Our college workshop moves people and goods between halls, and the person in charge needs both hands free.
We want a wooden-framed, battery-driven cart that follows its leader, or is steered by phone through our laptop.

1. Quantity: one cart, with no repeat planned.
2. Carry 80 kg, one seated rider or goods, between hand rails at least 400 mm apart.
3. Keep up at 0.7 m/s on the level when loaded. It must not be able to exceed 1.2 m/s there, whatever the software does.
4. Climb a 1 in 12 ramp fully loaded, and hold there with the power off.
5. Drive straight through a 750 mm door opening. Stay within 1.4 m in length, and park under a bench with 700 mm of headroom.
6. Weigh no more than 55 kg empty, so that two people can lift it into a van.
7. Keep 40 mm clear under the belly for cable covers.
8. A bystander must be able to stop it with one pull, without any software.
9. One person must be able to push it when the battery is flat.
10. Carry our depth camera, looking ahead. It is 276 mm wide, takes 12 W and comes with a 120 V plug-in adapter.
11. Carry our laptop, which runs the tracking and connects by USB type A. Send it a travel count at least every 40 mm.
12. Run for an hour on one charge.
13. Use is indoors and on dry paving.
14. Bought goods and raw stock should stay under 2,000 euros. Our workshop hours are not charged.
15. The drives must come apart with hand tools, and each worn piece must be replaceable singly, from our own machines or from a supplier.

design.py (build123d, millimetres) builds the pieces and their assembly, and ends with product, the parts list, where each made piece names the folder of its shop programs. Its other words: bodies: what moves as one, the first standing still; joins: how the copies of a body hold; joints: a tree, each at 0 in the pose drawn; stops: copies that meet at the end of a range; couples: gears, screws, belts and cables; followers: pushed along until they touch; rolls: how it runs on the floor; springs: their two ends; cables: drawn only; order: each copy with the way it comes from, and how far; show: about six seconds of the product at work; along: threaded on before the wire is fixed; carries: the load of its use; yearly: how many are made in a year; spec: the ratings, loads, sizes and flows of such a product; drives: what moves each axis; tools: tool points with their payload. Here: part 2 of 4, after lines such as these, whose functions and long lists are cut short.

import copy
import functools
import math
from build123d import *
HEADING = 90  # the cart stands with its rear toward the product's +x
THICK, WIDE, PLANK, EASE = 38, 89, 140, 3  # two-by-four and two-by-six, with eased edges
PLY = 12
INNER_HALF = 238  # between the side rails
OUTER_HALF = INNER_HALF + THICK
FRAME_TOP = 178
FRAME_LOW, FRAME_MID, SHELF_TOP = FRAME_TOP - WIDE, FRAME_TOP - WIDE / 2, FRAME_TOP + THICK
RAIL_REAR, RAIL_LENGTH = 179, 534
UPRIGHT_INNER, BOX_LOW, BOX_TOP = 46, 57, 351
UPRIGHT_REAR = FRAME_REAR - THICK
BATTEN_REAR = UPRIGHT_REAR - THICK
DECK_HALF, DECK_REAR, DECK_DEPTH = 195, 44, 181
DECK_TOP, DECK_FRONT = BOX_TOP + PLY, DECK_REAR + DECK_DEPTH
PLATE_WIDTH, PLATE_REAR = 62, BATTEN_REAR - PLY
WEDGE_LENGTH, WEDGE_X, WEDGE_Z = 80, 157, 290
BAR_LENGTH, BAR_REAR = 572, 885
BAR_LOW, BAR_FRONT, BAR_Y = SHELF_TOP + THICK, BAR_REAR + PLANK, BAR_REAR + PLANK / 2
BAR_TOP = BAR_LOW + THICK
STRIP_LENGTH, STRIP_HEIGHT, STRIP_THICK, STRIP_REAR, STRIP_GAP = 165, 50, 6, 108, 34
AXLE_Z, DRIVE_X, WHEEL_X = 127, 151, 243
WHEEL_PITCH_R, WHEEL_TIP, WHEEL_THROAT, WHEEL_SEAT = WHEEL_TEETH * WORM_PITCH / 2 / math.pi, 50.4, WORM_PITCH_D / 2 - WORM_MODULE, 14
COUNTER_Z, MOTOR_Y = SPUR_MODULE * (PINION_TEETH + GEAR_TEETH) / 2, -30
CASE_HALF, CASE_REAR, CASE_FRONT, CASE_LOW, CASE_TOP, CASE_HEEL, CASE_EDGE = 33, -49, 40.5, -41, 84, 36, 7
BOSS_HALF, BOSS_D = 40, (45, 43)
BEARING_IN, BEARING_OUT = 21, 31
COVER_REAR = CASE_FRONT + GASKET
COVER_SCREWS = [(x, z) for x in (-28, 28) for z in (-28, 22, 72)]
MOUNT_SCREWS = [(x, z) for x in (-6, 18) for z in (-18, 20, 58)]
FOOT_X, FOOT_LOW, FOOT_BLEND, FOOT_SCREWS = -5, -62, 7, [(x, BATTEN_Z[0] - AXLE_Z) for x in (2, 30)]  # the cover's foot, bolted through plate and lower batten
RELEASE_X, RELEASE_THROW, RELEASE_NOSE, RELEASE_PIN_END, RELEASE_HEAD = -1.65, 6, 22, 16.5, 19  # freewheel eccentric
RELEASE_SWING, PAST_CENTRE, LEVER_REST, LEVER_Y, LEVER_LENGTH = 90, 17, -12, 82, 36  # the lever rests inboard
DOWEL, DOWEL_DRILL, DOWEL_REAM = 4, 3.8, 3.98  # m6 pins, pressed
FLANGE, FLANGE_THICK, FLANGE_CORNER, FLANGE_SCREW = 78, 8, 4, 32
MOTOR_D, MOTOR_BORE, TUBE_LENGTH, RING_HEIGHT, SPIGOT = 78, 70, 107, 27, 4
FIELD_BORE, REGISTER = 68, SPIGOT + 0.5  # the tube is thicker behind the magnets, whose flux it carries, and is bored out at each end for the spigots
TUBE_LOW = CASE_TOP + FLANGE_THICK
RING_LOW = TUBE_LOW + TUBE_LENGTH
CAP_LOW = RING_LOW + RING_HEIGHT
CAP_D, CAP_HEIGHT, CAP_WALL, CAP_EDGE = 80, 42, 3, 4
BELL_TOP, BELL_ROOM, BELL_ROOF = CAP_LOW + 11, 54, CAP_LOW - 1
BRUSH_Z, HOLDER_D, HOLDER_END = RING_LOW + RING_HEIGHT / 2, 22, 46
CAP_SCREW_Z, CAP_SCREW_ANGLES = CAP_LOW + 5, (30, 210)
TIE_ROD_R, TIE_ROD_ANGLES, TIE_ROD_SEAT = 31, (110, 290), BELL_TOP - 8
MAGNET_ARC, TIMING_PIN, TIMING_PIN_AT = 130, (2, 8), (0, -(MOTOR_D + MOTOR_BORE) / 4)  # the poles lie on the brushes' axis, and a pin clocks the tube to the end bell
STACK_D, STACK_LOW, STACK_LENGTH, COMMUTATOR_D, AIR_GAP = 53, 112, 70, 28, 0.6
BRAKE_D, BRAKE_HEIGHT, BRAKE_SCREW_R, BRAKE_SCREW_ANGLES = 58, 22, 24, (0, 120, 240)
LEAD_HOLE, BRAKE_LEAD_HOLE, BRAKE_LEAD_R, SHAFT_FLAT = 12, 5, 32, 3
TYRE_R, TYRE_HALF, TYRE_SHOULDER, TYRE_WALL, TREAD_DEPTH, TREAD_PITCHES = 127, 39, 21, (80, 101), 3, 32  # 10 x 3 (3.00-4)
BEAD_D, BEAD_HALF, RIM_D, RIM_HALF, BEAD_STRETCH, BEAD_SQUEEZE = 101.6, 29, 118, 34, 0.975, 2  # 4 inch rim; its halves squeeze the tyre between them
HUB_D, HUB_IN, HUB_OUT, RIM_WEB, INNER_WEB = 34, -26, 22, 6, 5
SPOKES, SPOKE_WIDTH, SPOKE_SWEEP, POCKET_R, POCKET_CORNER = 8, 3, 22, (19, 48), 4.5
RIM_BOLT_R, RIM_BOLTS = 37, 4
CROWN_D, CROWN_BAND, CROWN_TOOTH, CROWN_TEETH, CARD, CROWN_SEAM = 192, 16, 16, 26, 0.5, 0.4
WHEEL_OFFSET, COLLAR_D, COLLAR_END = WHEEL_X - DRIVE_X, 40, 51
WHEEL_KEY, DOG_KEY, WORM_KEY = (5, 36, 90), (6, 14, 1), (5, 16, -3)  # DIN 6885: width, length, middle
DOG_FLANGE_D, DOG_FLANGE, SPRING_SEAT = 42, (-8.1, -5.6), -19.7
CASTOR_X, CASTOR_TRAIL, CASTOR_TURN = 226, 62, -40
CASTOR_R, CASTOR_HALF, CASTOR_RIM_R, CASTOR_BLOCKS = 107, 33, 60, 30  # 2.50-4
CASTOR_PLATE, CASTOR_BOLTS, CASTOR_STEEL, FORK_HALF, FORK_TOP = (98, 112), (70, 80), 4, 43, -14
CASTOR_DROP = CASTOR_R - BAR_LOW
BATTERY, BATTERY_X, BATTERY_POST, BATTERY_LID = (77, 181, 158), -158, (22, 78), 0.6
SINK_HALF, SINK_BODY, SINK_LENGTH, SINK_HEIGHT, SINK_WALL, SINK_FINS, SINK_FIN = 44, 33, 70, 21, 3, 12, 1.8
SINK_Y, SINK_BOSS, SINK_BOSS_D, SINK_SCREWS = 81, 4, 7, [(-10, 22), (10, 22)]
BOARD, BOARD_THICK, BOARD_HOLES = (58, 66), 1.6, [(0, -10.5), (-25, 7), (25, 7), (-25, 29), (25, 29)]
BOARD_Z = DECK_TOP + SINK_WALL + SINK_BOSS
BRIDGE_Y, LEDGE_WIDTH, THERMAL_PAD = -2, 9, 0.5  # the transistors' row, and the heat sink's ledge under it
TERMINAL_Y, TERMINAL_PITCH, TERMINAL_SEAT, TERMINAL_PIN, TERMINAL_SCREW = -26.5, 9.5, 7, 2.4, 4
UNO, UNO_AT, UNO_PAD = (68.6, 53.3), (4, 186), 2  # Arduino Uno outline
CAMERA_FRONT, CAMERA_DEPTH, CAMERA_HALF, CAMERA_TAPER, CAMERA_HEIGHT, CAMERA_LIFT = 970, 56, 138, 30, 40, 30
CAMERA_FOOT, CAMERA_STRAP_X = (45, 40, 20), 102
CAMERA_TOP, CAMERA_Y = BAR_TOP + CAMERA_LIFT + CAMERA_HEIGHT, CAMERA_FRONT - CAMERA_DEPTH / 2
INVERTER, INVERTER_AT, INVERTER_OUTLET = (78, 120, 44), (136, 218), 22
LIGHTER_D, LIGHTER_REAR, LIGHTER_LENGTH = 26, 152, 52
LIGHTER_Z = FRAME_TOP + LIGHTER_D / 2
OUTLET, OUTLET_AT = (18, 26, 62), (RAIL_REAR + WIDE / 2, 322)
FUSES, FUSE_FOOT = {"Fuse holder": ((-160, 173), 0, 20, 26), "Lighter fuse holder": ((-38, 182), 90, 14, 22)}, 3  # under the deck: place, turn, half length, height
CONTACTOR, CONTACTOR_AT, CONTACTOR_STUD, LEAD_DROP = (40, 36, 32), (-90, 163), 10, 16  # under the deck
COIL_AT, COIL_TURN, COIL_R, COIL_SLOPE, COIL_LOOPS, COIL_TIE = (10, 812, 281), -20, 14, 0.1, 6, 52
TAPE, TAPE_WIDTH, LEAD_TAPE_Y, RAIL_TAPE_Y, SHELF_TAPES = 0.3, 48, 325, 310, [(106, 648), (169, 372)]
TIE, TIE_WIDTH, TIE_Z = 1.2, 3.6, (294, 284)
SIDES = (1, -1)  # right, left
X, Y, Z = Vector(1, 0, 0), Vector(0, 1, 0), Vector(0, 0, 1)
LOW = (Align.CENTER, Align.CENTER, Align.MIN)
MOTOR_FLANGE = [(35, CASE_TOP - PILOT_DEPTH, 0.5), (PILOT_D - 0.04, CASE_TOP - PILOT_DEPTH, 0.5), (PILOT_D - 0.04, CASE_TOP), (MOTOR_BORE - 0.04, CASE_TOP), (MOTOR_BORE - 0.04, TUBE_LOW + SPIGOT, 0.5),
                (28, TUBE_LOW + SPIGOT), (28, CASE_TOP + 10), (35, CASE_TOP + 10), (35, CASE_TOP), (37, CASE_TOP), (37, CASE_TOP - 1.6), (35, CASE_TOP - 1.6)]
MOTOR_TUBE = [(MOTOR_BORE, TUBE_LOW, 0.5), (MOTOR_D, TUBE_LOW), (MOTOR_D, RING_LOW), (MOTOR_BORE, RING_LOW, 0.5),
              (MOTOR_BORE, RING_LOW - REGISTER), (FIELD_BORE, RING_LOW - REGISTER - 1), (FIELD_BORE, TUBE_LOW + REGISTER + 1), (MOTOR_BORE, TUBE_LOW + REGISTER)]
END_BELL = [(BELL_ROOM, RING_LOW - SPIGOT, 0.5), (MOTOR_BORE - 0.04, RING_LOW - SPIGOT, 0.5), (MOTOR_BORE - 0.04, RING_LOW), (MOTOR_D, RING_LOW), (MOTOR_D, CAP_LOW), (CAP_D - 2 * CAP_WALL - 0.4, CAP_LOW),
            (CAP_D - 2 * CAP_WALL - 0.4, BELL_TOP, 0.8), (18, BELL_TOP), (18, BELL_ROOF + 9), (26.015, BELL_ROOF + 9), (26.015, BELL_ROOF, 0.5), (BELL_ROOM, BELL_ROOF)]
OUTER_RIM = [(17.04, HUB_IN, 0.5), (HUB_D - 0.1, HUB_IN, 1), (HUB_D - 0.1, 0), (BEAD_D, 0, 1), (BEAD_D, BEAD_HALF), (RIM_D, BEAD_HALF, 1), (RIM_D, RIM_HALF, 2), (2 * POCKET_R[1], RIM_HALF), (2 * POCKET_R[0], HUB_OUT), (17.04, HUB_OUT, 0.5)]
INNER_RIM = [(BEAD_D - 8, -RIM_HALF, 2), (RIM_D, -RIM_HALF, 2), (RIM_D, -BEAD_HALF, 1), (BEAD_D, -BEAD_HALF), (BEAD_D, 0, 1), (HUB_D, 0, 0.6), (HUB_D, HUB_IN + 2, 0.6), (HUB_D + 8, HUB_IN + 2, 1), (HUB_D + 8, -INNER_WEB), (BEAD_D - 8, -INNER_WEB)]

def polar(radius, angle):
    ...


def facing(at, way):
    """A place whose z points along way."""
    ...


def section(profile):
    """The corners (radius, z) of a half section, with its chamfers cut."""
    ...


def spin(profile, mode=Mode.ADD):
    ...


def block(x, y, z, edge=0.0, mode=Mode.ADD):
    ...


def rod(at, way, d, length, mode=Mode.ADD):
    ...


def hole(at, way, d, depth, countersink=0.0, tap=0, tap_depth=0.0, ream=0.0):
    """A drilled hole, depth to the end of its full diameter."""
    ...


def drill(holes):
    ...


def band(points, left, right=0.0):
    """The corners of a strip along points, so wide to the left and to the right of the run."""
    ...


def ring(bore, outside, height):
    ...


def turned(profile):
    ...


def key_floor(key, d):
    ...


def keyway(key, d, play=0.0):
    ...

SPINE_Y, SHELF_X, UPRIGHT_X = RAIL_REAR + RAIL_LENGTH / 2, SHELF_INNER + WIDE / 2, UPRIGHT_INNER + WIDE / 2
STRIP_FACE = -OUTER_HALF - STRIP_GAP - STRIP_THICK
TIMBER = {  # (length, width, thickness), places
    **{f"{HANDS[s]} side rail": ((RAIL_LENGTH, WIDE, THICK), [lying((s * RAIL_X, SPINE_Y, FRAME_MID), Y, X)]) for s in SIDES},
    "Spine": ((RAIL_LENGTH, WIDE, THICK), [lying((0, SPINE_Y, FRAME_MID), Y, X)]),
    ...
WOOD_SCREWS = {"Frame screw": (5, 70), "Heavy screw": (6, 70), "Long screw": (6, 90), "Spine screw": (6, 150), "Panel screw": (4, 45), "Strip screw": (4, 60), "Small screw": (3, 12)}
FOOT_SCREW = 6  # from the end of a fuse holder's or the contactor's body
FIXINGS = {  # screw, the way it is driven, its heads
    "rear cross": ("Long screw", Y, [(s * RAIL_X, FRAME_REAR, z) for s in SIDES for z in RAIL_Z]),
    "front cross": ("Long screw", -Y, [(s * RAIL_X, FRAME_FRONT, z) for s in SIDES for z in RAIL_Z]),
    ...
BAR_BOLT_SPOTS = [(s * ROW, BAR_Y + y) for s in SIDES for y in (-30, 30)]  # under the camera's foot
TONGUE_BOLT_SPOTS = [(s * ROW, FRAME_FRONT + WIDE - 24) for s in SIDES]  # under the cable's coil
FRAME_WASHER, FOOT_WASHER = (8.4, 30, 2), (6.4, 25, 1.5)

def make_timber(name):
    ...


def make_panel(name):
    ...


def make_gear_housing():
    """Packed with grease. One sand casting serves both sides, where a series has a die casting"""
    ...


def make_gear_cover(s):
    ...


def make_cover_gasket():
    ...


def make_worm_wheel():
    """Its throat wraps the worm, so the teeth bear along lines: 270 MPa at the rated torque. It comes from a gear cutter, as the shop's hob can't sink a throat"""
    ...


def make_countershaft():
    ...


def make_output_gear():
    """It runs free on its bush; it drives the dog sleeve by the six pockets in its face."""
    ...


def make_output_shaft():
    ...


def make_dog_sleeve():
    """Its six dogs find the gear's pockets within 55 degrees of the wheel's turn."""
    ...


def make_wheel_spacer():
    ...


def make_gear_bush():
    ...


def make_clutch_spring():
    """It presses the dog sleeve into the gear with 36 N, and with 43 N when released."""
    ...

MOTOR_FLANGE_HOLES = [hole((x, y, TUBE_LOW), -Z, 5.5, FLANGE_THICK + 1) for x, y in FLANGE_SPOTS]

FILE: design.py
TIE_ROD_HOLES = [hole((*polar(TIE_ROD_R, a), TUBE_LOW + SPIGOT), -Z, 3.3, FLANGE_THICK + SPIGOT + 3, tap=4, tap_depth=FLANGE_THICK + SPIGOT + 1.5) for a in TIE_ROD_ANGLES]
BELL_TOP_HOLES = ([hole((*polar(TIE_ROD_R, a), BELL_TOP), -Z, 4.5, BELL_TOP - RING_LOW + SPIGOT + 1) for a in TIE_ROD_ANGLES],
                  [hole((*polar(BRAKE_SCREW_R, a), BELL_TOP), -Z, 2.5, BELL_TOP - BELL_ROOF + 1, tap=3, tap_depth=10) for a in BRAKE_SCREW_ANGLES],
                  [hole((0, BRAKE_LEAD_R, BELL_TOP), -Z, BRAKE_LEAD_HOLE, BELL_TOP - BRUSH_Z - 2)])
BELL_SIDE_HOLES = [*[hole((s * MOTOR_D / 2, 0, BRUSH_Z), -s * X, HOLDER_D - 0.3, 18, ream=HOLDER_D) for s in SIDES], hole((0, MOTOR_D / 2, BRUSH_Z), -Y, LEAD_HOLE, 15),
                   *[hole((*polar(CAP_D / 2 - CAP_WALL - 0.2, a), CAP_SCREW_Z), polar(-1, a) + (0,), 2.5, 10, tap=3, tap_depth=7.5) for a in CAP_SCREW_ANGLES]]
TIMING_HOLES = {"bell": hole((*TIMING_PIN_AT, RING_LOW), Z, TIMING_PIN[0] - 0.2, TIMING_PIN[1] / 2 + 1.5, ream=TIMING_PIN[0] - 0.02), "tube": hole((*TIMING_PIN_AT, RING_LOW), -Z, TIMING_PIN[0] + 0.1, TIMING_PIN[1] / 2 + 0.5)}


def flange_outline():
    with BuildSketch() as outline:
        RectangleRounded(FLANGE, FLANGE, FLANGE_CORNER)
    return outline.sketch


def make_motor_flange():
    with BuildPart() as flange:
        with Locations((0, 0, CASE_TOP)):
            add(extrude(flange_outline(), FLANGE_THICK, mode=Mode.PRIVATE))
        rod((0, 0, CASE_TOP), Z, 50, FLANGE_THICK, Mode.SUBTRACT)
        spin(MOTOR_FLANGE)
        drill(MOTOR_FLANGE_HOLES + TIE_ROD_HOLES)
    return flange.part


def make_motor_tube():
    """The magnets are glued in with a jig that picks up the pin's hole and the upper face."""
    with BuildPart() as tube:
        spin(MOTOR_TUBE)
        drill([TIMING_HOLES["tube"]])
    return tube.part


def make_end_bell():
    with BuildPart() as bell:
        spin(END_BELL)
        drill([*sum(BELL_TOP_HOLES, []), *BELL_SIDE_HOLES, TIMING_HOLES["bell"]])
        for a in TIE_ROD_ANGLES:
            rod((*polar(TIE_ROD_R, a), TIE_ROD_SEAT), Z, 8, 10, Mode.SUBTRACT)
    return bell.part


def make_motor_cap():
    """Printed, where a series has a moulding"""
    with BuildPart() as cap:
        Cylinder(CAP_D / 2, CAP_HEIGHT, align=LOW)
        fillet(cap.edges().sort_by(Axis.Z)[-1], CAP_EDGE)
        spin([(0, 0), (CAP_D - 2 * CAP_WALL, 0), (CAP_D - 2 * CAP_WALL, CAP_HEIGHT - CAP_WALL, 1.5), (0, CAP_HEIGHT - CAP_WALL)], Mode.SUBTRACT)
        drill([hole((*polar(CAP_D / 2 - 0.2, a), CAP_SCREW_Z - CAP_LOW), polar(-1, a) + (0,), 3.4, 4, 6.72) for a in CAP_SCREW_ANGLES])
    return cap.part


def make_magnet():
    with BuildPart() as magnet:
        with BuildSketch(Plane.XZ):
            with Locations((STACK_D / 2 + AIR_GAP, STACK_LOW - 3)):
                Rectangle(FIELD_BORE / 2 - 0.03 - STACK_D / 2 - AIR_GAP, STACK_LENGTH + 6, align=Align.MIN)
        revolve(axis=Axis.Z, revolution_arc=MAGNET_ARC)
    return magnet.part


def make_armature():
    """Slotted stack, end windings and commutator as one wound unit."""
    high = STACK_LOW + STACK_LENGTH
    with BuildPart() as armature:
        spin([(16.98, 100, 0.6), (44, 100, 5), (46, STACK_LOW), (STACK_D, STACK_LOW), (STACK_D, high), (46, high), (44, high + 13, 5), (24, high + 13), (24, RING_LOW), (COMMUTATOR_D + 4, RING_LOW), (COMMUTATOR_D + 4, RING_LOW + 3),
              (COMMUTATOR_D, RING_LOW + 3), (COMMUTATOR_D, BELL_ROOF - 3, 0.5), (14.05, BELL_ROOF - 3), (14.05, RING_LOW - 2), (16.98, RING_LOW - 2)])
        with Locations((0, 0, STACK_LOW)):
            with PolarLocations(STACK_D / 2, 16):
                Box(5, 2.2, STACK_LENGTH, align=LOW, mode=Mode.SUBTRACT)
    return armature.part


def make_brush_holder():
    """Along z from the motor's axis."""
    with BuildPart() as holder:
        spin([(0, 17), (15, 17), (15, 27), (HOLDER_D - 0.06, 27, 0.5), (HOLDER_D - 0.06, HOLDER_END, 1), (16, HOLDER_END), (16, 39), (0, 39)])
        block((-5, 5), (-3.5, 3.5), (0, 40), mode=Mode.SUBTRACT)
    return holder.part


def make_brush():
    with BuildPart() as brush:
        block((-4.95, 4.95), (-3.45, 3.45), (13, 28))
        rod((-10, 0, 0), X, COMMUTATOR_D + 0.04, 20, Mode.SUBTRACT)
    return brush.part


def make_brush_cap():
    with BuildPart() as cap:
        spin([(0, 39), (16, 39), (16, HOLDER_END - 0.5, 0.5), (0, HOLDER_END - 0.5)])
        block((-6, 6), (-0.8, 0.8), (HOLDER_END - 2.5, HOLDER_END), mode=Mode.SUBTRACT)
    return cap.part


def make_brake_body():
    """Back plate, pressure plate and coil body, held apart by three pillars."""
    with BuildPart() as brake:
        spin([(18, 0), (BRAKE_D, 0), (BRAKE_D, 2.5), (18, 2.5)])
        spin([(18, 6.5), (BRAKE_D, 6.5), (BRAKE_D, 9), (BRAKE_D - 2, 9), (BRAKE_D - 2, 9.6), (BRAKE_D, 9.6), (BRAKE_D, BRAKE_HEIGHT, 1), (18, BRAKE_HEIGHT)])
        for a in BRAKE_SCREW_ANGLES:
            rod((*polar(BRAKE_SCREW_R, a), 0), Z, 6, 8)
            rod((*polar(BRAKE_SCREW_R, a), 0), Z, 3.4, BRAKE_HEIGHT, Mode.SUBTRACT)
    return brake.part


def make_brake_disc():
    with BuildPart() as disc:
        spin([(0, 0.5), (15, 0.5), (15, 2.6), (40, 2.6), (40, 6.4), (15, 6.4), (15, 11), (0, 11)])
        with BuildSketch():
            Circle(4)
            with Locations((SHAFT_FLAT + 0.02, 0)):
                Rectangle(4, 10, align=(Align.MIN, Align.CENTER), mode=Mode.SUBTRACT)
        extrude(amount=12, mode=Mode.SUBTRACT)
    return disc.part


# ---------------------------------------------------------------- wheels
RIM_BOLT_SPOTS = [polar(RIM_BOLT_R, 360 * k / RIM_BOLTS) for k in range(RIM_BOLTS)]
OUTER_RIM_HOLES = [hole((x, y, RIM_WEB), -Z, 6.6, RIM_WEB + 1) for x, y in RIM_BOLT_SPOTS]


@functools.cache
def spoke_pocket():
    """The pocket between two curved spokes, round the bolt on +x."""
    half = 180 / SPOKES
    radii, sweep_by = (POCKET_R[0] - 4, RIM_BOLT_R, POCKET_R[1] + 4), (SPOKE_SWEEP, 0, -SPOKE_SWEEP / 5)
    with BuildSketch() as pocket:
        Circle(POCKET_R[1])
        Circle(POCKET_R[0], mode=Mode.SUBTRACT)
        for a in (-half, half):
            with BuildLine(mode=Mode.PRIVATE) as spoke:
                ThreePointArc(*[polar(r, a + b) for r, b in zip(radii, sweep_by)])
            SlotArc(spoke.line.edge(), SPOKE_WIDTH, mode=Mode.SUBTRACT)
    with BuildSketch() as rounded:
        add(pocket.faces().sort_by(SortBy.AREA)[0])
        fillet(rounded.vertices().sort_by_distance((0, 0))[2:], 2 * POCKET_CORNER)
        fillet(rounded.vertices().sort_by_distance((0, 0))[:2], POCKET_CORNER)
    return rounded.sketch.face()


def make_outer_rim():
    """Both halves of the rim are cut from billet, where a series has die castings"""
    with BuildPart() as rim:
        spin(OUTER_RIM)
        with BuildSketch(Plane.XY.offset(RIM_WEB)):
            with PolarLocations(0, SPOKES):
                add(spoke_pocket())
        extrude(amount=RIM_HALF, mode=Mode.SUBTRACT)
        drill(OUTER_RIM_HOLES)
        keyway(WHEEL_KEY, 17)
    return rim.part


INNER_RIM_HOLES = [hole((x, y, -INNER_WEB), Z, 6.6, INNER_WEB + 1) for x, y in RIM_BOLT_SPOTS]


def make_inner_rim():
    with BuildPart() as rim:
        spin(INNER_RIM)
        drill(INNER_RIM_HOLES)
    return rim.part


def tyre_body(radius, half, shoulder, wall, bead):
    """A carcass from bead to bead: flat walls, round shoulders and a crown."""
    across, drop = half - shoulder, radius - wall[1] - shoulder
    crown = (across ** 2 + drop ** 2) / 2 / drop
    edge = math.degrees(math.asin(across / crown))
    on_shoulder = lambda s, a: (wall[1] + polar(shoulder, a)[0], s * (across + polar(shoulder, a)[1]))
    with BuildPart() as body:
        with BuildSketch(Plane.XZ):
            with BuildLine():
                for s in SIDES:
                    Polyline((bead[0], 0), (bead[0], s * bead[1]), (bead[2], s * bead[1]))
                    ThreePointArc((bead[2], s * bead[1]), ((bead[2] + wall[0]) / 2, s * (half - (half - bead[1]) / 4.5)), (wall[0], s * half))
                    Line((wall[0], s * half), (wall[1], s * half))
                    ThreePointArc((wall[1], s * half), on_shoulder(s, (90 + edge) / 2), on_shoulder(s, edge))
                ThreePointArc(on_shoulder(-1, edge), (radius, 0), on_shoulder(1, edge))
            make_face()
        revolve(axis=Axis.Z)
    return body.part


def tread(sizes, floor, grooves, pitches, channels):
    """Cuts the grooves of one pitch, polylines (across, round) with their widths, down to the floor (radius, across); channels (place, width, radius) run all round."""
    with BuildPart() as cutter:
        with BuildSketch(Plane((sizes[0] + 1, 0, 0), x_dir=Z, z_dir=X)):
            for points, width in grooves:
                Polygon(*band(points, width / 2, width / 2), align=None)
        extrude(amount=floor[-1][0] - 2 - sizes[0])
        half = [(2 * r, a) for r, a in floor] + [(0, floor[-1][1])]
        add(turned([(d, -a) for d, a in half[::-1]] + half).moved(Rot(0, 0, 180)), mode=Mode.SUBTRACT)
    with BuildPart() as tyre:
        add(tyre_body(*sizes))
        for at, width, r in channels:
            spin([(2 * r, at - width / 2), (2 * sizes[0] + 2, at - width / 2), (2 * sizes[0] + 2, at + width / 2), (2 * r, at + width / 2)], Mode.SUBTRACT)
        add([copy.deepcopy(cutter.part).moved(Rot(0, 0, 360 * (k + 0.35) / pitches)) for k in range(pitches)], mode=Mode.SUBTRACT, clean=False)
    return tyre.part


def make_drive_tyre():
    half = [([(0, 10), (20, -2), (20, -7)], 3), ([(10, 4), (10, 9.5)], 2), ([(20, 5), (20, 11.5), (40, 1)], 3)]
    grooves = [([(s * a, s * b) for a, b in points], width) for points, width in half for s in SIDES]
    floor = [(TYRE_R - TREAD_DEPTH, 6), (TYRE_R - 8.5, 28.5), (TYRE_R - 28, 44)]
    return tread((TYRE_R, TYRE_HALF, TYRE_SHOULDER, TYRE_WALL, (BEAD_STRETCH * BEAD_D / 2, BEAD_HALF + BEAD_SQUEEZE, RIM_D / 2)), floor, grooves, TREAD_PITCHES, [(0, 2.4, TYRE_R - TREAD_DEPTH - 1)])


def make_encoder_ring():
    """A toothed card strip rolled into a crown, with its seam in a gap on +x."""
    step = 360 / CROWN_TEETH
    with BuildPart() as crown:
        for height, start, arc, count in ((CROWN_BAND, CROWN_SEAM / 2, 360 - CROWN_SEAM, 1), (CROWN_BAND + CROWN_TOOTH, step / 4, step / 2, CROWN_TEETH)):
            with BuildSketch(Plane.XZ.rotated((0, 0, start))) as wall:
                with Locations((CROWN_D / 2 - CARD, 0)):
                    Rectangle(CARD, height, align=Align.MIN)
            piece = revolve(wall.sketch, Axis.Z, arc, mode=Mode.PRIVATE)
            with PolarLocations(0, count):
                add(piece)
    return crown.part


def make_ring_tape():
    inside = CROWN_D - 2 * CARD
    with BuildPart() as patch:
        with BuildSketch(Plane.XZ):
            Polygon(*section([(2 * TYRE_WALL[0] + 2, 0), (inside, 0), (inside, 10), (inside - 2 * TAPE, 10), (inside - 2 * TAPE, TAPE), (2 * TYRE_WALL[0] + 2, TAPE)]), align=None)
        revolve(axis=Axis.Z, revolution_arc=38)
    return patch.part


def make_castor_plate():
    with BuildPart() as plate:
        with BuildSketch():
            RectangleRounded(*CASTOR_PLATE, 10)
            with GridLocations(*CASTOR_BOLTS, 2, 2):
                Circle(5.5, mode=Mode.SUBTRACT)
        extrude(amount=-CASTOR_STEEL)
        spin([(0, -25), (44, -25, 2), (44, FORK_TOP - CASTOR_STEEL - 0.1), (20, FORK_TOP - CASTOR_STEEL - 0.1), (20, -9), (70, -9), (78, -CASTOR_STEEL), (0, -CASTOR_STEEL)])
    return plate.part


def make_castor_fork():
    """It trails toward +x."""
    axle = (CASTOR_TRAIL, CASTOR_DROP)
    with BuildPart() as fork:
        with BuildSketch(Plane.YZ):
            for half, top, bend, mode in ((FORK_HALF, FORK_TOP, 14, Mode.ADD), (FORK_HALF - CASTOR_STEEL, FORK_TOP - CASTOR_STEEL, 14 - CASTOR_STEEL, Mode.SUBTRACT)):
                with Locations((0, top)):
                    RectangleRounded(2 * half, 300, bend, align=(Align.CENTER, Align.MAX), mode=mode)
        extrude(amount=100, both=True)
        with BuildSketch(Plane.XZ):
            Polygon((-42, 0), (-42, -34), (axle[0] - 13, axle[1] - 11), (axle[0] + 16.5, axle[1] + 4), (42, -34), (42, 0), align=None)
            with Locations(axle):
                Circle(17.2)
        extrude(amount=60, both=True, mode=Mode.INTERSECT)
        spin([(0, FORK_TOP), (76, FORK_TOP), (70, -9), (0, -9)])
        rod((0, 0, -30), Z, 20.1, 30, Mode.SUBTRACT)
        rod((axle[0], -60, axle[1]), Y, 12.2, 120, Mode.SUBTRACT)
    return fork.part


def make_castor_rim():
    hub = FORK_HALF - CASTOR_STEEL - 0.3
    half = [(BEAD_D, 21), (2 * CASTOR_RIM_R, 21, 1), (2 * CASTOR_RIM_R, 26, 1.5), (BEAD_D + 2, 26), (BEAD_D - 8, 17), (BEAD_D - 22, 5), (44, 5), (36, 12), (36, hub - 6, 1), (18, hub - 6), (18, hub), (12.1, hub)]
    with BuildPart() as rim:
        spin([*[(p[0], -p[1], *p[2:]) for p in half[::-1]], *half])
        with PolarLocations(31, 4):
            Cylinder(6, 20)
    return rim.part


def make_castor_tyre():
    grooves = [([(s * 9, 0), (s * 36, 0)], 6) for s in SIDES] + [([(-9, 10), (9, 10)], 3)]
    floor = [(CASTOR_R - 4, 9), (CASTOR_R - 9, 23), (CASTOR_R - 25, 38)]
    return tread((CASTOR_R, CASTOR_HALF, 20, (72, 84), (BEAD_D / 2, 21, CASTOR_RIM_R)), floor, grooves, CASTOR_BLOCKS, [(s * 9, 3, CASTOR_R - 5) for s in SIDES])


# ---------------------------------------------------------------- electrics
SINK_PITCH, SINK_CHANNEL = (SINK_LENGTH - SINK_FIN) / (SINK_FINS - 1), SINK_BODY - SINK_WALL
SINK_CORNER, LEDGE_Y, LEDGE_TOP = 3.5, (BRIDGE_Y - LEDGE_WIDTH / 2, BRIDGE_Y + LEDGE_WIDTH / 2), SINK_WALL + SINK_BOSS - THERMAL_PAD
SINK_TAPS = [hole((x, y, SINK_WALL + SINK_BOSS), -Z, 2.5, SINK_WALL + SINK_BOSS + 2, tap=3, tap_depth=SINK_WALL + SINK_BOSS + 1) for x, y in BOARD_HOLES]
SINK_HOLES = [hole((x, y, SINK_WALL), -Z, 3.4, SINK_WALL + 1, 6) for x, y in SINK_SCREWS]
SINK_SLOTS = [(k - (SINK_FINS - 2) / 2) * SINK_PITCH for k in range(SINK_FINS - 1)]

def sink_seat():
    """The channel between the five pads that carry the board, run out past both ends."""
    half = SINK_BOSS_D / 2
    with BuildSketch() as seat:
        Rectangle(2 * SINK_CHANNEL, SINK_LENGTH + 12)
        for (x, y), length in zip(BOARD_HOLES[2::2], (SINK_BOSS_D, 20)):
            with Locations([(s * (x - half + 10), y - half + length / 2) for s in SIDES]):
                RectangleRounded(20, length, half - 0.5, mode=Mode.SUBTRACT)
        fillet([v for v in seat.vertices() if abs(v.X) > SINK_CHANNEL - 0.01 and v.Y > 0], SINK_CORNER)
        with Locations(BOARD_HOLES[0]):
            Circle(half, mode=Mode.SUBTRACT)
    return seat.sketch


def sink_floor():
    """The two pockets behind and ahead of the ledge that cools the transistors."""
    (rear, front), half, end = LEDGE_Y, SINK_BOSS_D / 2, SINK_LENGTH / 2 + 6
    with BuildSketch() as behind:
        with Locations((0, rear)):
            Rectangle(2 * SINK_CHANNEL, end + rear, align=(Align.CENTER, Align.MAX))
        with Locations((0, BOARD_HOLES[0][1] + 5)):
            SlotCenterToCenter(10, SINK_BOSS_D, rotation=90, mode=Mode.SUBTRACT)
        fillet(behind.vertices().group_by(Axis.Y)[-1], SINK_CORNER)
    with BuildSketch() as ahead:
        add(sink_seat())
        inner, side_y = BOARD_HOLES[2][0] - half, BOARD_HOLES[2][1]
        Polygon(*[(s * x, y) for s in SIDES for x, y in ((inner, front), (inner, side_y), (SINK_HALF, side_y), (SINK_HALF, end))[::s]], align=None, mode=Mode.INTERSECT)
        fillet(ahead.vertices().group_by(Axis.Y)[0], SINK_CORNER)
    return [behind.sketch.face(), ahead.sketch.face()]


def make_heat_sink():
    """Milled from a block, where a series has an extrusion"""
    with BuildPart() as sink:
        Box(2 * SINK_HALF, SINK_LENGTH, SINK_HEIGHT, align=LOW)
        block((-SINK_CHANNEL, SINK_CHANNEL), (-SINK_LENGTH, SINK_LENGTH), (SINK_WALL + SINK_BOSS, SINK_HEIGHT), mode=Mode.SUBTRACT)
        extrude(sink_seat().moved(Pos(0, 0, LEDGE_TOP)), THERMAL_PAD, mode=Mode.SUBTRACT)
        extrude([pocket.moved(Pos(0, 0, SINK_WALL)) for pocket in sink_floor()], SINK_BOSS, dir=Z, mode=Mode.SUBTRACT)
        with BuildSketch():
            with Locations([(s * SINK_HALF, y) for s in SIDES for y in SINK_SLOTS]):
                SlotOverall(2 * (SINK_HALF - SINK_BODY), SINK_PITCH - SINK_FIN)
        extrude(amount=SINK_HEIGHT, mode=Mode.SUBTRACT)
        drill(SINK_TAPS + SINK_HOLES)
    return sink.part


def make_driver_board():
    with BuildPart() as board:
        with BuildSketch():
            Rectangle(*BOARD)
            with Locations(BOARD_HOLES):
                Circle(1.6, mode=Mode.SUBTRACT)
            with Locations([(x, TERMINAL_Y) for x in TERMINAL_X]):
                Circle(TERMINAL_PIN / 2 + 0.1, mode=Mode.SUBTRACT)
        extrude(amount=BOARD_THICK)
    return board.part


def make_thermal_pad():
    with BuildPart() as pad:
        Box(BOARD[0] - 3, LEDGE_WIDTH, THERMAL_PAD, align=LOW)
    return pad.part


TERMINAL_X = [(k - 2.5) * TERMINAL_PITCH for k in range(6)]  # left motor, battery plus and minus, right motor


def make_terminal_block():
    with BuildPart() as terminal:
        Box(6 * TERMINAL_PITCH + 1, 13, TERMINAL_SEAT + 6, align=LOW)
        with Locations([(x, -0.6, TERMINAL_SEAT) for x in TERMINAL_X]):
            Box(TERMINAL_PITCH - 1.2, 11.8, 7, align=LOW, mode=Mode.SUBTRACT)
        for x in TERMINAL_X:
            rod((x, 0, 1), Z, TERMINAL_SCREW, TERMINAL_SEAT, Mode.SUBTRACT)
            rod((x, 0, 0), -Z, TERMINAL_PIN, BOARD_THICK + 1.5)
    return terminal.part


def make_battery():
    (w, l, h), (post_x, post_y) = BATTERY, BATTERY_POST
    with BuildPart() as battery:
        block((BATTERY_LID - w / 2, w / 2 - BATTERY_LID), (-l / 2, l / 2), (0, h - 18))
        fillet(battery.edges().filter_by(Axis.Z), 3)
        block((-w / 2, w / 2), (-l / 2, l / 2), (h - 22, h), 1.5)
        for s in SIDES:
            block((post_x - 13, w), (s * (post_y - 13), s * l), (h - 12, h), mode=Mode.SUBTRACT)
            block((-w / 2 + 2, -w), (s * 28, s * 42), (h - 14, h - 5), mode=Mode.SUBTRACT)
            rod((post_x, s * post_y, h - 12), Z, 13, 2)
            rod((post_x, s * post_y, h - 22), Z, 5, 12, Mode.SUBTRACT)
        block((w / 2 - 10, w), (-22, 22), (h - 12, h), mode=Mode.SUBTRACT)
    return battery.part


def make_uno():
    """The USB and supply sockets look along +x."""
    l, w = UNO[0] / 2, UNO[1] / 2
    with BuildPart() as uno:
        block((-l, l), (-w, w), (0, 1.6))
        for x, y, height in (((-l + 3, 16), (-w + 1, -w + 3.5), 8.5), ((-l + 3, 7), (w - 3.5, w - 1), 8.5), ((-l + 4, 5), (5, 15), 7), ((l - 12, l + 2), (w - 12, w - 3), 11),
                             ((10, 21), (-2, 2.5), 3.5), ((l - 9, l - 3), (-w + 1, -w + 7), 3.5), ((-l + 1, -l + 6), (-5, 2.5), 8.5), ((12, 17), (-11, -6), 1)):
            block(x, y, (1.6, 1.6 + height))
        for x in (9.5, 16.5):
            rod((x, 17.5, 1.6), Z, 6.3, 6)
        rod((l + 2, w - 7.5, 8), -X, 6.3, 9, Mode.SUBTRACT)
        for x, y in ((20.3, 24.1), (19, -24.1), (-31.7, 19), (-31.7, -8.9)):
            rod((x, y, 0), Z, 3.2, 1.6, Mode.SUBTRACT)
    return uno.part


def make_usb_socket():
    with BuildPart() as socket:  # USB type B
        block((-16, 0), (-6, 6), (0, 11))
        block((-9, 0), (-4.25, 4.25), (1.6, 9.4), mode=Mode.SUBTRACT)
    return socket.part


def make_usb_plug():
    with BuildPart() as plug:  # USB type B
        block((-9, 4), (-4.2, 4.2), (1.65, 9.35))
        block((3, 26), (-6, 6), (0, 11), 2)
        rod((26, 0, 5.5), X, 7, 9)
    return plug.part


def make_laptop_plug():
    with BuildPart() as plug:  # USB type A
        block((-8, 8), (-24, 0), (0, 8), 2)
        block((-6, 6), (-1, 12), (1.75, 6.25))
    return plug.part


def make_pad(x, y, z):
    with BuildPart() as pad:
        Box(x, y, z, align=LOW)
    return pad.part


CAMERA_EYES = (60, 12, -12)


def make_camera():
    """Sensor bar on its neck and foot; it looks along +y."""
    front, (foot_x, foot_y, foot_z) = CAMERA_DEPTH / 2, CAMERA_FOOT
    with BuildPart() as camera:
        with BuildSketch(Plane.XY.offset(CAMERA_LIFT)):
            Polygon((-CAMERA_HALF, front), (-CAMERA_HALF, front - 6), (CAMERA_TAPER - CAMERA_HALF, -front), (CAMERA_HALF - CAMERA_TAPER, -front), (CAMERA_HALF, front - 6), (CAMERA_HALF, front), align=None)
        extrude(amount=CAMERA_HEIGHT)
        fillet([e for e in camera.edges() if e.center().Y < front - 1 and abs(e.tangent_at(0).Z) < 0.5], 4)
        with BuildSketch():
            RectangleRounded(2 * foot_x, 2 * foot_y, 8)
        with BuildSketch(Plane.XY.offset(foot_z)):
            RectangleRounded(2 * foot_x - 20, 2 * foot_y - 20, 8)
        loft()
        block((-14, 14), (-10, 10), (foot_z, CAMERA_LIFT))
        for x in CAMERA_EYES:
            rod((x, front, CAMERA_LIFT + CAMERA_HEIGHT / 2), -Y, 17, 2, Mode.SUBTRACT)
        with Locations([(s * x, 0, CAMERA_LIFT) for s in SIDES for x in range(40, 110, 8)]):
            Box(3, 30, 2, mode=Mode.SUBTRACT)
    return camera.part


def make_camera_window():
    return turned([(0, 0), (16.9, 0), (16.9, 1.5, 0.5), (0, 1.5)])


def inverter_outline(grow):
    w, h = INVERTER[0] / 2 + grow, INVERTER[2] + grow
    return [(-w, 0), (w, 0), (w, h - 10), (w - 10, h), (10 - w, h), (-w, h - 10)]


def make_inverter():
    with BuildPart() as case:
        with BuildSketch(Plane.XZ):
            Polygon(*inverter_outline(0), align=None)
        extrude(amount=INVERTER[1] / 2 - 10, both=True)
        with Locations([(x, 0, INVERTER[2]) for x in (-24, -18, 18, 24)]):
            Box(2, INVERTER[1], 3, mode=Mode.SUBTRACT)
    return case.part


def make_inverter_end():
    """With two NEMA 5-15 outlets, two USB type A sockets and a lamp."""
    with BuildPart() as end:
        with BuildSketch(Plane.XZ):
            Polygon(*inverter_outline(1), align=None)
        extrude(amount=-10)
        with Locations([(x + dx, 10, 20) for x in (-INVERTER_OUTLET, INVERTER_OUTLET) for dx in (-6.35, 6.35)]):
            Box(1.46, 16, 6.4, mode=Mode.SUBTRACT)
        with Locations([(0, 10, z) for z in (13, 23)]):
            Box(12.5, 16, 5.1, mode=Mode.SUBTRACT)
        for x, z, d in ((-INVERTER_OUTLET, 8.1, 5), (INVERTER_OUTLET, 8.1, 5), (0, 34, 3)):
            rod((x, 10, z), -Y, d, 8, Mode.SUBTRACT)
    return end.part


def make_inverter_back():
    """With the fan's grille."""
    with BuildPart() as back:
        with BuildSketch(Plane.XZ):
            Polygon(*inverter_outline(1), align=None)
        extrude(amount=-10)
        with Locations([(x, 10, INVERTER[2] / 2) for x in range(-15, 16, 5)]):
            Box(2.5, 12, 28, mode=Mode.SUBTRACT)
    return back.part


def make_camera_adapter():
    with BuildPart() as adapter:
        block((-14, 14), (0, 42), (-14, 48), 5)
        with Locations([(dx, 0, 0) for dx in (-6.35, 6.35)]):
            Box(1.5, 15, 6.4)
    return adapter.part


def make_lighter_socket():
    """Along z from its rear end; bore to SAE J563."""
    return turned([(0, -12), (7, -12), (7, 0), (LIGHTER_D - 2, 0, 3), (LIGHTER_D - 2, 22), (LIGHTER_D, 22), (LIGHTER_D, LIGHTER_LENGTH, 1), (21, LIGHTER_LENGTH), (21, 12), (0, 12)])


def make_lighter_cap():
    """The socket's dust cap, hanging open beside the plug on its strap."""
    with BuildPart() as cap:
        rod((LIGHTER_D + 1, 0, LIGHTER_LENGTH - 4), Z, LIGHTER_D - 2, 4)
        rod((LIGHTER_D + 1, 0, LIGHTER_LENGTH), Z, 20, 5)
        block((LIGHTER_D / 2, LIGHTER_D), (-3, 3), (LIGHTER_LENGTH - 4, LIGHTER_LENGTH - 2))
    return cap.part


def make_lighter_plug():
    return turned([(0, 12), (20.9, 12, 5), (20.9, LIGHTER_LENGTH + 1), (LIGHTER_D, LIGHTER_LENGTH + 1, 1), (LIGHTER_D, LIGHTER_LENGTH + 42), (12, LIGHTER_LENGTH + 56), (9, LIGHTER_LENGTH + 72), (0, LIGHTER_LENGTH + 72)])


def make_outlet():
    """The end of a two-core extension lead, with NEMA 1-15 slots; pulling the plug from it drops the contactor."""
    w, l, h = OUTLET
    with BuildPart() as outlet:
        block((-w, 0), (-l / 2, l / 2), (-h / 2, h / 2), 2)
        with Locations([(-w / 2, -l / 2, z) for z in (-6.35, 6.35)]):
            Box(6.4, 26, 1.46, mode=Mode.SUBTRACT)
        with Locations([(-w, y, 0) for y in (-6.35, 6.35)]):
            Box(4, 2, 7, mode=Mode.SUBTRACT)
    return outlet.part


def make_power_plug():
    with BuildPart() as plug:
        block((-8, 8), (-22, 0), (-11, 11), 3)
        rod((0, -22, 0), -Y, 9, 10)
        with Locations([(0, 5.5, z) for z in (-6.35, 6.35)]):
            Box(6.4, 13, 1.5)
    return plug.part


def feet(half):
    """A strap with a screw at each end of a body that hangs under the deck."""
    block((-half - 2 * FOOT_SCREW, half + 2 * FOOT_SCREW), (-7, 7), (-FUSE_FOOT, 0))
    drill([hole((s * (half + FOOT_SCREW), 0, -FUSE_FOOT), Z, 3.4, 4, 6) for s in SIDES])


def make_fuse_holder(half, height):
    with BuildPart() as holder:
        block((-half, half), (-7, 7), (-height, 0))
        feet(half)
    return holder.part


def make_contactor():
    """Its two main studs and the coil's tabs look along -x, the auxiliary contact's along +x."""
    length, width, height = CONTACTOR
    with BuildPart() as contactor:
        block((-length / 2, length / 2), (-width / 2, width / 2), (-height, 0))
        fillet(contactor.edges().filter_by(Axis.Z), 3)
        feet(length / 2)
        for s in SIDES:
            rod((-length / 2, s * CONTACTOR_STUD, -LEAD_DROP), -X, 9, 4)
    return contactor.part


def make_tooth_sensor():
    with BuildPart() as sensor:
        block((0, 8), (0, 22), (-7, 7))
        for z in (-3, 3):
            rod((4, 0, z), -Y, 5, 4)
    return sensor.part


# ---------------------------------------------------------------- tape and ties
def make_tape(points, width=TAPE_WIDTH):
    """A strip laid along points in its xy plane, with its back to the left of the run."""
    with BuildPart() as tape:
        with BuildSketch():
            Polygon(*band(points, TAPE), align=None)
        extrude(amount=width / 2, both=True)
    return tape.part


def over(centre, radius):
    """Corners of a strip that is drawn over the top of a round thing."""
    return [(centre[0] + x, centre[1] + y) for x, y in (polar(radius / math.cos(math.radians(15)), a) for a in range(165, 0, -30))]


CAMERA_REAR, STRIP_TOP, STRIP_LOW, STRIP_END = CAMERA_FRONT - CAMERA_DEPTH, AXLE_Z + STRIP_HEIGHT / 2, AXLE_Z - STRIP_HEIGHT / 2, STRIP_REAR + STRIP_LENGTH
TAPES = {  # points in (y, z) for a strip across x, in (x, z) for one across y, in (x, y) for one across z
    "Camera strap": ([(CAMERA_FRONT - 20, CAMERA_TOP), (CAMERA_FRONT, CAMERA_TOP), (BAR_FRONT, BAR_TOP), (BAR_FRONT, BAR_LOW), (BAR_FRONT - 40, BAR_LOW)], TAPE_WIDTH),
    "Camera rear tape": ([(BAR_REAR, BAR_LOW + 1), (BAR_REAR, BAR_TOP), (CAMERA_REAR, CAMERA_TOP), (CAMERA_FRONT - 18, CAMERA_TOP)], TAPE_WIDTH),
    "Camera foot tape": ([(CAMERA_Y + 12, BAR_TOP + CAMERA_FOOT[2]), (CAMERA_Y + CAMERA_FOOT[1] - 10, BAR_TOP + CAMERA_FOOT[2]), (BAR_FRONT - 22, BAR_TOP), (BAR_FRONT, BAR_TOP), (BAR_FRONT, BAR_TOP - 22)], 3 * TAPE_WIDTH),
    "Battery tape": ([(DECK_FRONT, DECK_TOP + 40), (DECK_FRONT, BOX_TOP), (DECK_FRONT - 40, BOX_TOP)], TAPE_WIDTH),
    "Coil tape": ([(COIL_AT[1] + y, BAR_LOW + z) for y, z in ((-56, 0), (-36, 0), (-32, 36), (-14, 50), (14, 50), (32, 36), (36, 0), (56, 0))], TAPE_WIDTH),
    "Plug tape": ([(-THICK / 2, FRAME_TOP - 40), (-THICK / 2, FRAME_TOP), *over((0, LIGHTER_Z), LIGHTER_D / 2), (THICK / 2, FRAME_TOP), (THICK / 2, FRAME_TOP - 40)], 19),
    "Lead tape": ([(-THICK / 2, FRAME_TOP - 60), (-THICK / 2, FRAME_TOP), (-12, FRAME_TOP + 9), (12, FRAME_TOP + 9), (THICK / 2, FRAME_TOP), (THICK / 2, FRAME_TOP - 60)], TAPE_WIDTH),
    "Shelf tape": ([(x, SHELF_TOP + z) for x, z in ((-15, 0), (-5, 0), (-2, 4.7), (2, 4.7), (5, 0), (15, 0))], TAPE_WIDTH / 2),
    "Strip tape": ([(-INNER_HALF - 4, FRAME_LOW), (-OUTER_HALF, FRAME_LOW), (STRIP_FACE, STRIP_LOW), (STRIP_FACE, STRIP_TOP), (-OUTER_HALF, FRAME_TOP), (-INNER_HALF - 4, FRAME_TOP)], TAPE_WIDTH),
    "Rail tape": ([(-INNER_HALF - 4, FRAME_LOW), (-OUTER_HALF, FRAME_LOW), (-OUTER_HALF, FRAME_TOP), (-INNER_HALF - 4, FRAME_TOP)], TAPE_WIDTH),
    "Strip end tape": ([(STRIP_FACE, STRIP_END - 34), (STRIP_FACE, STRIP_END), (-OUTER_HALF - TAPE, STRIP_END + 20), (-OUTER_HALF - TAPE, RAIL_TAPE_Y)], 40),
    "Outlet tape": ([(THICK - INNER_HALF - 4, RAIL_REAR), (-INNER_HALF, RAIL_REAR), (-INNER_HALF - OUTLET[0], OUTLET_AT[0] - OUTLET[1] / 2), (-INNER_HALF - OUTLET[0], OUTLET_AT[0] + OUTLET[1] / 2),
                     (-INNER_HALF, RAIL_REAR + WIDE), (THICK - INNER_HALF - 4, RAIL_REAR + WIDE)], 22),
}


LOOP_X = (THICK - INNER_HALF, BATTERY_X - BATTERY[0] / 2 + BATTERY_LID)


def make_tape_loop(width, height, length):
    """A loop of tape, sticky side out: one holds the battery to the left post, two the laptop on the shelf boards."""
    with BuildPart() as loop:
        with BuildSketch():
            SlotOverall(width, height, rotation=90)
            offset(amount=-TAPE, mode=Mode.SUBTRACT)
        extrude(amount=length)
    return loop.part


def tie_loop(corners, heads):
    """A closed run of cable ties round corners, with a head and a tail at each (x, y, angle, tail length)."""
    with BuildPart() as loop:
        with BuildSketch():
            add(corners)
            offset(amount=TIE)
            add(corners, mode=Mode.SUBTRACT)
        extrude(amount=TIE_WIDTH / 2, both=True)
        for x, y, angle, tail in heads:
            with Locations(Pos(x, y) * Rot(0, 0, angle)):
                with Locations((3, 0)):
                    Box(5, 6, 5.6)
                with Locations((tail / 2 + 1, 0)):
                    Box(tail, TIE, TIE_WIDTH - 1)
    return loop.part


def make_motor_tie(angles):
    """Round the motor, the wedge block and the motor plate; the origin is on the motor's axis, +x outboard."""
    r, wedge_front = MOTOR_D / 2, PLATE_REAR - MOTOR_Y
    outer, inner = WEDGE_X + WEDGE_LENGTH / 2 - DRIVE_X, WEDGE_X - WEDGE_LENGTH / 2 - DRIVE_X
    touch = lambda x, y, s: math.degrees(math.atan2(y, x) - s * math.acos(r / math.hypot(x, y)))
    ends = polar(r, touch(outer, r, 1)), polar(r, touch(inner, wedge_front, -1))
    with BuildSketch() as bundle:
        with BuildLine():
            Polyline(ends[0], (outer, r), (outer, wedge_front), (DECK_HALF - DRIVE_X, wedge_front + PLY), (DECK_HALF - PLATE_WIDTH - DRIVE_X, wedge_front + PLY), (inner, wedge_front), ends[1])
            ThreePointArc(ends[1], (0, -r), ends[0])
        make_face()
    return tie_loop(bundle.sketch, [(*polar(r, a), a, tail) for a, tail in angles] + [(outer, r + 8, 0, 30), (inner - 0.8, wedge_front - 14, 180, 26)])


def make_inverter_tie():
    with BuildSketch() as bundle:
        x = SHELF_X - INVERTER_AT[0]
        Polygon((x - WIDE / 2, -THICK), (x + WIDE / 2, -THICK), (x + WIDE / 2, 0), *inverter_outline(0)[2:], (x - WIDE / 2, 0), align=None)
    return tie_loop(bundle.sketch, [(0, INVERTER[2], 90, 45), (-INVERTER[0] / 2, INVERTER[2] - 14, 180, 24)])


def make_bundle_tie(radius, angle, tail):
    with BuildSketch() as bundle:
        Circle(radius)
    return tie_loop(bundle.sketch, [(*polar(radius, angle), angle, tail)])


# ---------------------------------------------------------------- standard parts
CAP_HEADS = {3: (5.5, 2.5), 4: (7, 3), 5: (8.5, 4), 6: (10, 5)}  # ISO 4762: head, key
PAN_HEADS = {3: (5.6, 2.4), 4: (8, 3.1)}  # ISO 7045: across, high
HEXAGONS = {6: (10, 4, 5.2), 8: (13, 5.3, 6.8), 10: (16, 6.4, 8.4), 12: (18, 7.5, 10.8)}  # flats, bolt head, nut
BEARINGS = {"6003": (17, 35, 10, 22.8), "6201": (12, 32, 10, 18.4), "6000": (10, 26, 8, 15.1)}


def hexagon(flats, z, height, mode=Mode.ADD):
    with BuildSketch(Plane.XY.offset(z)) as six:
        RegularPolygon(flats / 2, 6, major_radius=False)
    extrude(six.sketch, height, mode=mode)


def cross_recess(z, size):
    with Locations((0, 0, z)):
        Box(size, size / 4.5, size * 0.8, mode=Mode.SUBTRACT)
        Box(size / 4.5, size, size * 0.8, mode=Mode.SUBTRACT)


def make_wood_screw(d, length):
    with BuildPart() as screw:
        spin([(0, -length), (d / 12, -length), (d, 1.2 * d - length), (d, -d / 2), (2 * d, 0), (0, 0)])
        cross_recess(0, d)
    return screw.part


def make_cap_screw(d, length):
    with BuildPart() as screw:
        spin([(0, -length), (d, -length, 0.1 * d), (d, 0), (CAP_HEADS[d][0], 0), (CAP_HEADS[d][0], d, 0.1 * d), (0, d)])
        hexagon(CAP_HEADS[d][1], 0.45 * d, d, Mode.SUBTRACT)
    return screw.part


def make_countersunk_screw(d, length):
    with BuildPart() as screw:
        spin([(0, -length), (d, -length, 0.1 * d), (d, -0.62 * d), (2.24 * d, 0), (0, 0)])
        hexagon(0.62 * d, -0.44 * d, d, Mode.SUBTRACT)
    return screw.part


def make_pan_screw(d, length):
    head, height = PAN_HEADS[d]
    with BuildPart() as screw:
        spin([(0, -length), (d, -length, 0.12 * d), (d, 0), (head, 0), (head, 0.45 * height), (0.6 * head, height), (0, height)])
        cross_recess(height, d)
    return screw.part


def make_bolt(d, length):
    with BuildPart() as bolt:
        hexagon(HEXAGONS[d][0], 0, HEXAGONS[d][1])
        spin([(0, -length), (d, -length, 0.6), (d, 0), (0, 0)])
    return bolt.part


def make_nut(d, collar=0.0):
    flats, _, height = HEXAGONS[d]
    with BuildPart() as nut:
        hexagon(flats, 0, height)
        spin([(0, 0), (1.16 * flats, 0, 0.07 * flats), (1.16 * flats, height, 0.07 * flats), (0, height)], Mode.INTERSECT)
        if collar:
            spin([(0, height), (0.94 * flats, height), (0.94 * flats, height + collar, collar / 3), (0, height + collar)])
        rod((0, 0, 0), Z, d, height + collar, Mode.SUBTRACT)
    return nut.part


def make_inner_ring(name):
    bore, _, width, race = BEARINGS[name]
    return turned([(bore, 0, 0.3), (race, 0), (race, width), (bore, width, 0.3)])


def make_outer_ring(name):
    _, outside, width, race = BEARINGS[name]
    return turned([(race + 0.5, 0), (outside, 0, 0.3), (outside, width, 0.3), (race + 0.5, width)])


def make_circlip(bore, outside, thickness):
    with BuildPart() as clip:
        add(ring(bore, outside, thickness))
        block((0, outside), (-bore / 7, bore / 7), (0, thickness), mode=Mode.SUBTRACT)
    return clip.part


def make_lip_seal(bore, outside, width):
    return turned([(bore, 0), (bore + 2, 0), (bore + 2, width - 2), (outside - 3, width - 2), (outside - 3, 0), (outside, 0, 0.4), (outside, width), (bore, width)])


def make_bore_plug(outside):
    return turned([(0, 5), (outside - 4, 5), (outside - 4, 0), (outside, 0, 0.4), (outside, 7, 0.8), (0, 7)])


def make_key(key):
    with BuildPart() as piece:
        with BuildSketch(Plane((0, 0, 0), x_dir=Z, z_dir=X)):
            SlotOverall(key[1], key[0])
        extrude(amount=key[0])
    return piece.part


def make_dowel(length, d=DOWEL):
    return turned([(0, 0), (d, 0, d / 10), (d, length, d / 10), (0, length)])


def make_o_ring():
    with BuildPart() as seal:
        Torus(3.5, 0.75)
    return seal.part


def make_grommet():
    return turned([(10, 0), (LEAD_HOLE, 0, 0.4), (LEAD_HOLE, 4), (LEAD_HOLE + 4, 4), (LEAD_HOLE + 2, 7), (10, 7)])


# ---------------------------------------------------------------- places
CART = Rot(0, 0, HEADING)


def drive(s):
    return Pos(s * DRIVE_X, 0, AXLE_Z)


def motor(s):
    return drive(s) * Pos(0, MOTOR_Y)


def axle(s, x=0.0, z=0.0, way=1):
    """On a cross shaft, x outboard of the gearbox's middle; its own z points outboard, its own x up."""
    return Plane((s * (DRIVE_X + x), 0, AXLE_Z + z), x_dir=Z, z_dir=s * way * X).location


def wheel(s):
    return axle(s, WHEEL_OFFSET)


def release(s):
    """Its own x points along the lever."""
    inboard, up = polar(1, LEVER_REST)
    return Plane((s * (DRIVE_X + RELEASE_X), 0, AXLE_Z), x_dir=(-s * inboard, 0, up), z_dir=Y).location


def brush(s, k):
    return motor(s) * Plane((0, 0, BRUSH_Z), x_dir=Z, z_dir=k * X).location


def cover(s, y):
    return Plane((s * DRIVE_X, y, AXLE_Z), x_dir=-X, z_dir=Y).location


def castor(s):
    return Pos(s * CASTOR_X, BAR_Y, BAR_LOW) * Rot(0, 0, CASTOR_TURN)


def castor_axle(s, y=0.0, way=1):
    return castor(s) * Plane((CASTOR_TRAIL, y, CASTOR_DROP), x_dir=X, z_dir=way * Y).location


def across_x(x):
    return Plane.YZ.offset(x).location


def across_y(y):
    return Plane.XZ.offset(-y).location


def placed(name, make=make_timber):
    piece = make(name)
    return [CART * place * piece for place in TIMBER[name][1]]


def screws(name):
    piece = make_wood_screw(*WOOD_SCREWS[name])
    return [CART * facing(head, -way) * piece for screw, way, heads in FIXINGS.values() if screw == name for head in heads]


def each(piece, places):
    return [CART * place * piece for place in places]


def both(piece, place):
    """The right drive's copies, then the left's; place gives one place or several for a side."""
    return [CART * p * piece for s in SIDES for p in (place(s) if isinstance(place(s), list) else [place(s)])]


BOARD_PLACE = Pos(0, SINK_Y, BOARD_Z)
TERMINAL_PLACE = BOARD_PLACE * Pos(0, TERMINAL_Y, BOARD_THICK)
UNO_PLACE = Pos(*UNO_AT, DECK_TOP + UNO_PAD)
USB_PLACE = UNO_PLACE * Pos(UNO[0] / 2 + 6, -11.4, 1.6)
BATTERY_Y, POST_TOP = DECK_REAR + BATTERY[1] / 2, DECK_TOP + BATTERY[2] - 10
BATTERY_POSTS = [(BATTERY_X + BATTERY_POST[0], BATTERY_Y + s * BATTERY_POST[1], POST_TOP) for s in SIDES]  # plus in front, minus behind
LIGHTER_PLACE = facing((0, LIGHTER_REAR, LIGHTER_Z), Y)
INVERTER_PLACE = Pos(*INVERTER_AT, SHELF_TOP)
OUTLET_PLACE = Pos(-INNER_HALF, *OUTLET_AT)
COIL_PLACE = Pos(COIL_AT) * Rot(0, 0, COIL_TURN)
FRAME_NUT_SEATS = [facing((x, y, z), -Z) for spots, z in ((BAR_BOLT_SPOTS, SHELF_TOP), (TONGUE_BOLT_SPOTS, FRAME_LOW)) for x, y in spots]
RING_TAPES = 6

if __name__ == "__main__":
    assembly = Compound(children=[
        *placed("Rear cross member"),  # Rear cross member
        *placed("Front cross member"),  # Front cross member
        *placed("Right side rail"),  # Right side rail
        *placed("Left side rail"),  # Left side rail
        *placed("Spine"),  # Spine
        *placed("Shelf board"),  # Shelf board
        *placed("Right post"),  # Right post
        *placed("Left post"),  # Left post
        *placed("Top bar"),  # Top bar
        *placed("Right arm rail"),  # Right arm rail
        *placed("Left arm rail"),  # Left arm rail
        *placed("Right upright"),  # Right upright
        *placed("Left upright"),  # Left upright
        *placed("Lower batten"),  # Lower batten
        *placed("Upper batten"),  # Upper batten
        *placed("Wedge block"),  # Wedge block
        *placed("Filler"),  # Filler
        *placed("Riser"),  # Riser
        *placed("Tongue"),  # Tongue
        *placed("Castor bar"),  # Castor bar
        *placed("Strip block"),  # Strip block
        *placed("Sensor strip", make_panel),  # Sensor strip
        *placed("Deck", make_panel),  # Deck
        *placed("Right motor plate", make_panel),  # Right motor plate
        *placed("Left motor plate", make_panel),  # Left motor plate
        *screws("Frame screw"),  # Frame screw
        *screws("Heavy screw"),  # Heavy screw
        *screws("Long screw"),  # Long screw
        *screws("Spine screw"),  # Spine screw
        *screws("Panel screw"),  # Panel screw
        *screws("Strip screw"),  # Strip screw
        *screws("Small screw"),  # Small screw
        *each(make_countersunk_screw(8, 90), [Pos(x, y, BAR_TOP) for x, y in BAR_BOLT_SPOTS]),  # Bar bolt
        *each(make_bolt(8, 180), [Pos(x, y, BAR_LOW + FRAME_WASHER[2]) for x, y in TONGUE_BOLT_SPOTS]),  # Tongue bolt
        *each(ring(*FRAME_WASHER), [*FRAME_NUT_SEATS, *[Pos(x, y, BAR_LOW) for x, y in TONGUE_BOLT_SPOTS]]),  # Frame washer
        *each(make_nut(8, 2.4), [seat * Pos(0, 0, FRAME_WASHER[2]) for seat in FRAME_NUT_SEATS]),  # Frame nut

        *both(make_gear_housing(), drive),  # Gear housing
        *both(make_cover_gasket(), lambda s: cover(s, CASE_FRONT)),  # Cover gasket
        CART * cover(1, COVER_REAR) * make_gear_cover(1),  # Right gear cover-1
        CART * cover(-1, COVER_REAR) * make_gear_cover(-1),  # Left gear cover-1
        *both(make_countersunk_screw(5, 20), lambda s: [cover(s, PLATE_REAR) * Pos(x, z) for x, z in COVER_SCREWS]),  # Cover screw
        *both(ring(6.4, 12, 1.6), lambda s: [cover(s, BATTEN_REAR) * Pos(-s * x, z) for x, z in MOUNT_SCREWS]),  # Mount washer
        *both(make_cap_screw(6, 25), lambda s: [cover(s, BATTEN_REAR + 1.6) * Pos(-s * x, z) for x, z in MOUNT_SCREWS]),  # Mount screw
        *both(ring(*FOOT_WASHER), lambda s: [cover(s, UPRIGHT_REAR) * Pos(-s * x, z) for x, z in FOOT_SCREWS]),  # Foot washer
        *both(make_cap_screw(6, 65), lambda s: [cover(s, UPRIGHT_REAR + FOOT_WASHER[2]) * Pos(-s * x, z) for x, z in FOOT_SCREWS]),  # Foot screw
        *both(make_worm_wheel(), lambda s: axle(s, z=COUNTER_Z)),  # Worm wheel
        *both(make_countershaft(), lambda s: axle(s, z=COUNTER_Z)),  # Countershaft
        *both(make_wheel_spacer(), lambda s: axle(s, z=COUNTER_Z)),  # Countershaft spacer
        *both(make_key(WORM_KEY), lambda s: axle(s, WORM_KEY[2], COUNTER_Z + key_floor(WORM_KEY, WHEEL_SEAT))),  # Worm wheel key
        *both(make_inner_ring("6201"), lambda s: [axle(s, k * BEARING_IN, COUNTER_Z, k) for k in SIDES]),  # Counter bearing inner
        *both(make_outer_ring("6201"), lambda s: [axle(s, k * BEARING_IN, COUNTER_Z, k) for k in SIDES]),  # Counter bearing outer
        *both(make_circlip(27.5, 33.7, 1.2), lambda s: [axle(s, k * BEARING_OUT, COUNTER_Z, k) for k in SIDES]),  # Counter circlip
        *both(make_bore_plug(32), lambda s: [axle(s, k * (BOSS_HALF - 7), COUNTER_Z, k) for k in SIDES]),  # Counter plug
        *both(make_output_shaft(), axle),  # Output shaft
        *both(make_output_gear(), axle),  # Output gear
        *both(make_gear_bush(), axle),  # Gear bush
        *both(make_dog_sleeve(), axle),  # Dog sleeve
        *both(make_clutch_spring(), lambda s: axle(s, SPRING_SEAT)),  # Clutch spring
        *both(make_key(DOG_KEY), lambda s: axle(s, DOG_KEY[2], key_floor(DOG_KEY, 22))),  # Sleeve key
        *both(make_inner_ring("6003"), lambda s: [axle(s, k * BEARING_IN, 0, k) for k in SIDES]),  # Output bearing inner
        *both(make_outer_ring("6003"), lambda s: [axle(s, k * BEARING_IN, 0, k) for k in SIDES]),  # Output bearing outer
        *both(make_circlip(30, 37, 1.5), lambda s: [axle(s, k * BEARING_OUT, 0, k) for k in SIDES]),  # Output circlip
        *both(make_bore_plug(35), lambda s: axle(s, 7 - BOSS_HALF, 0, -1)),  # Output plug
        *both(make_lip_seal(22, 35, 7), lambda s: axle(s, BOSS_HALF - 7)),  # Output seal
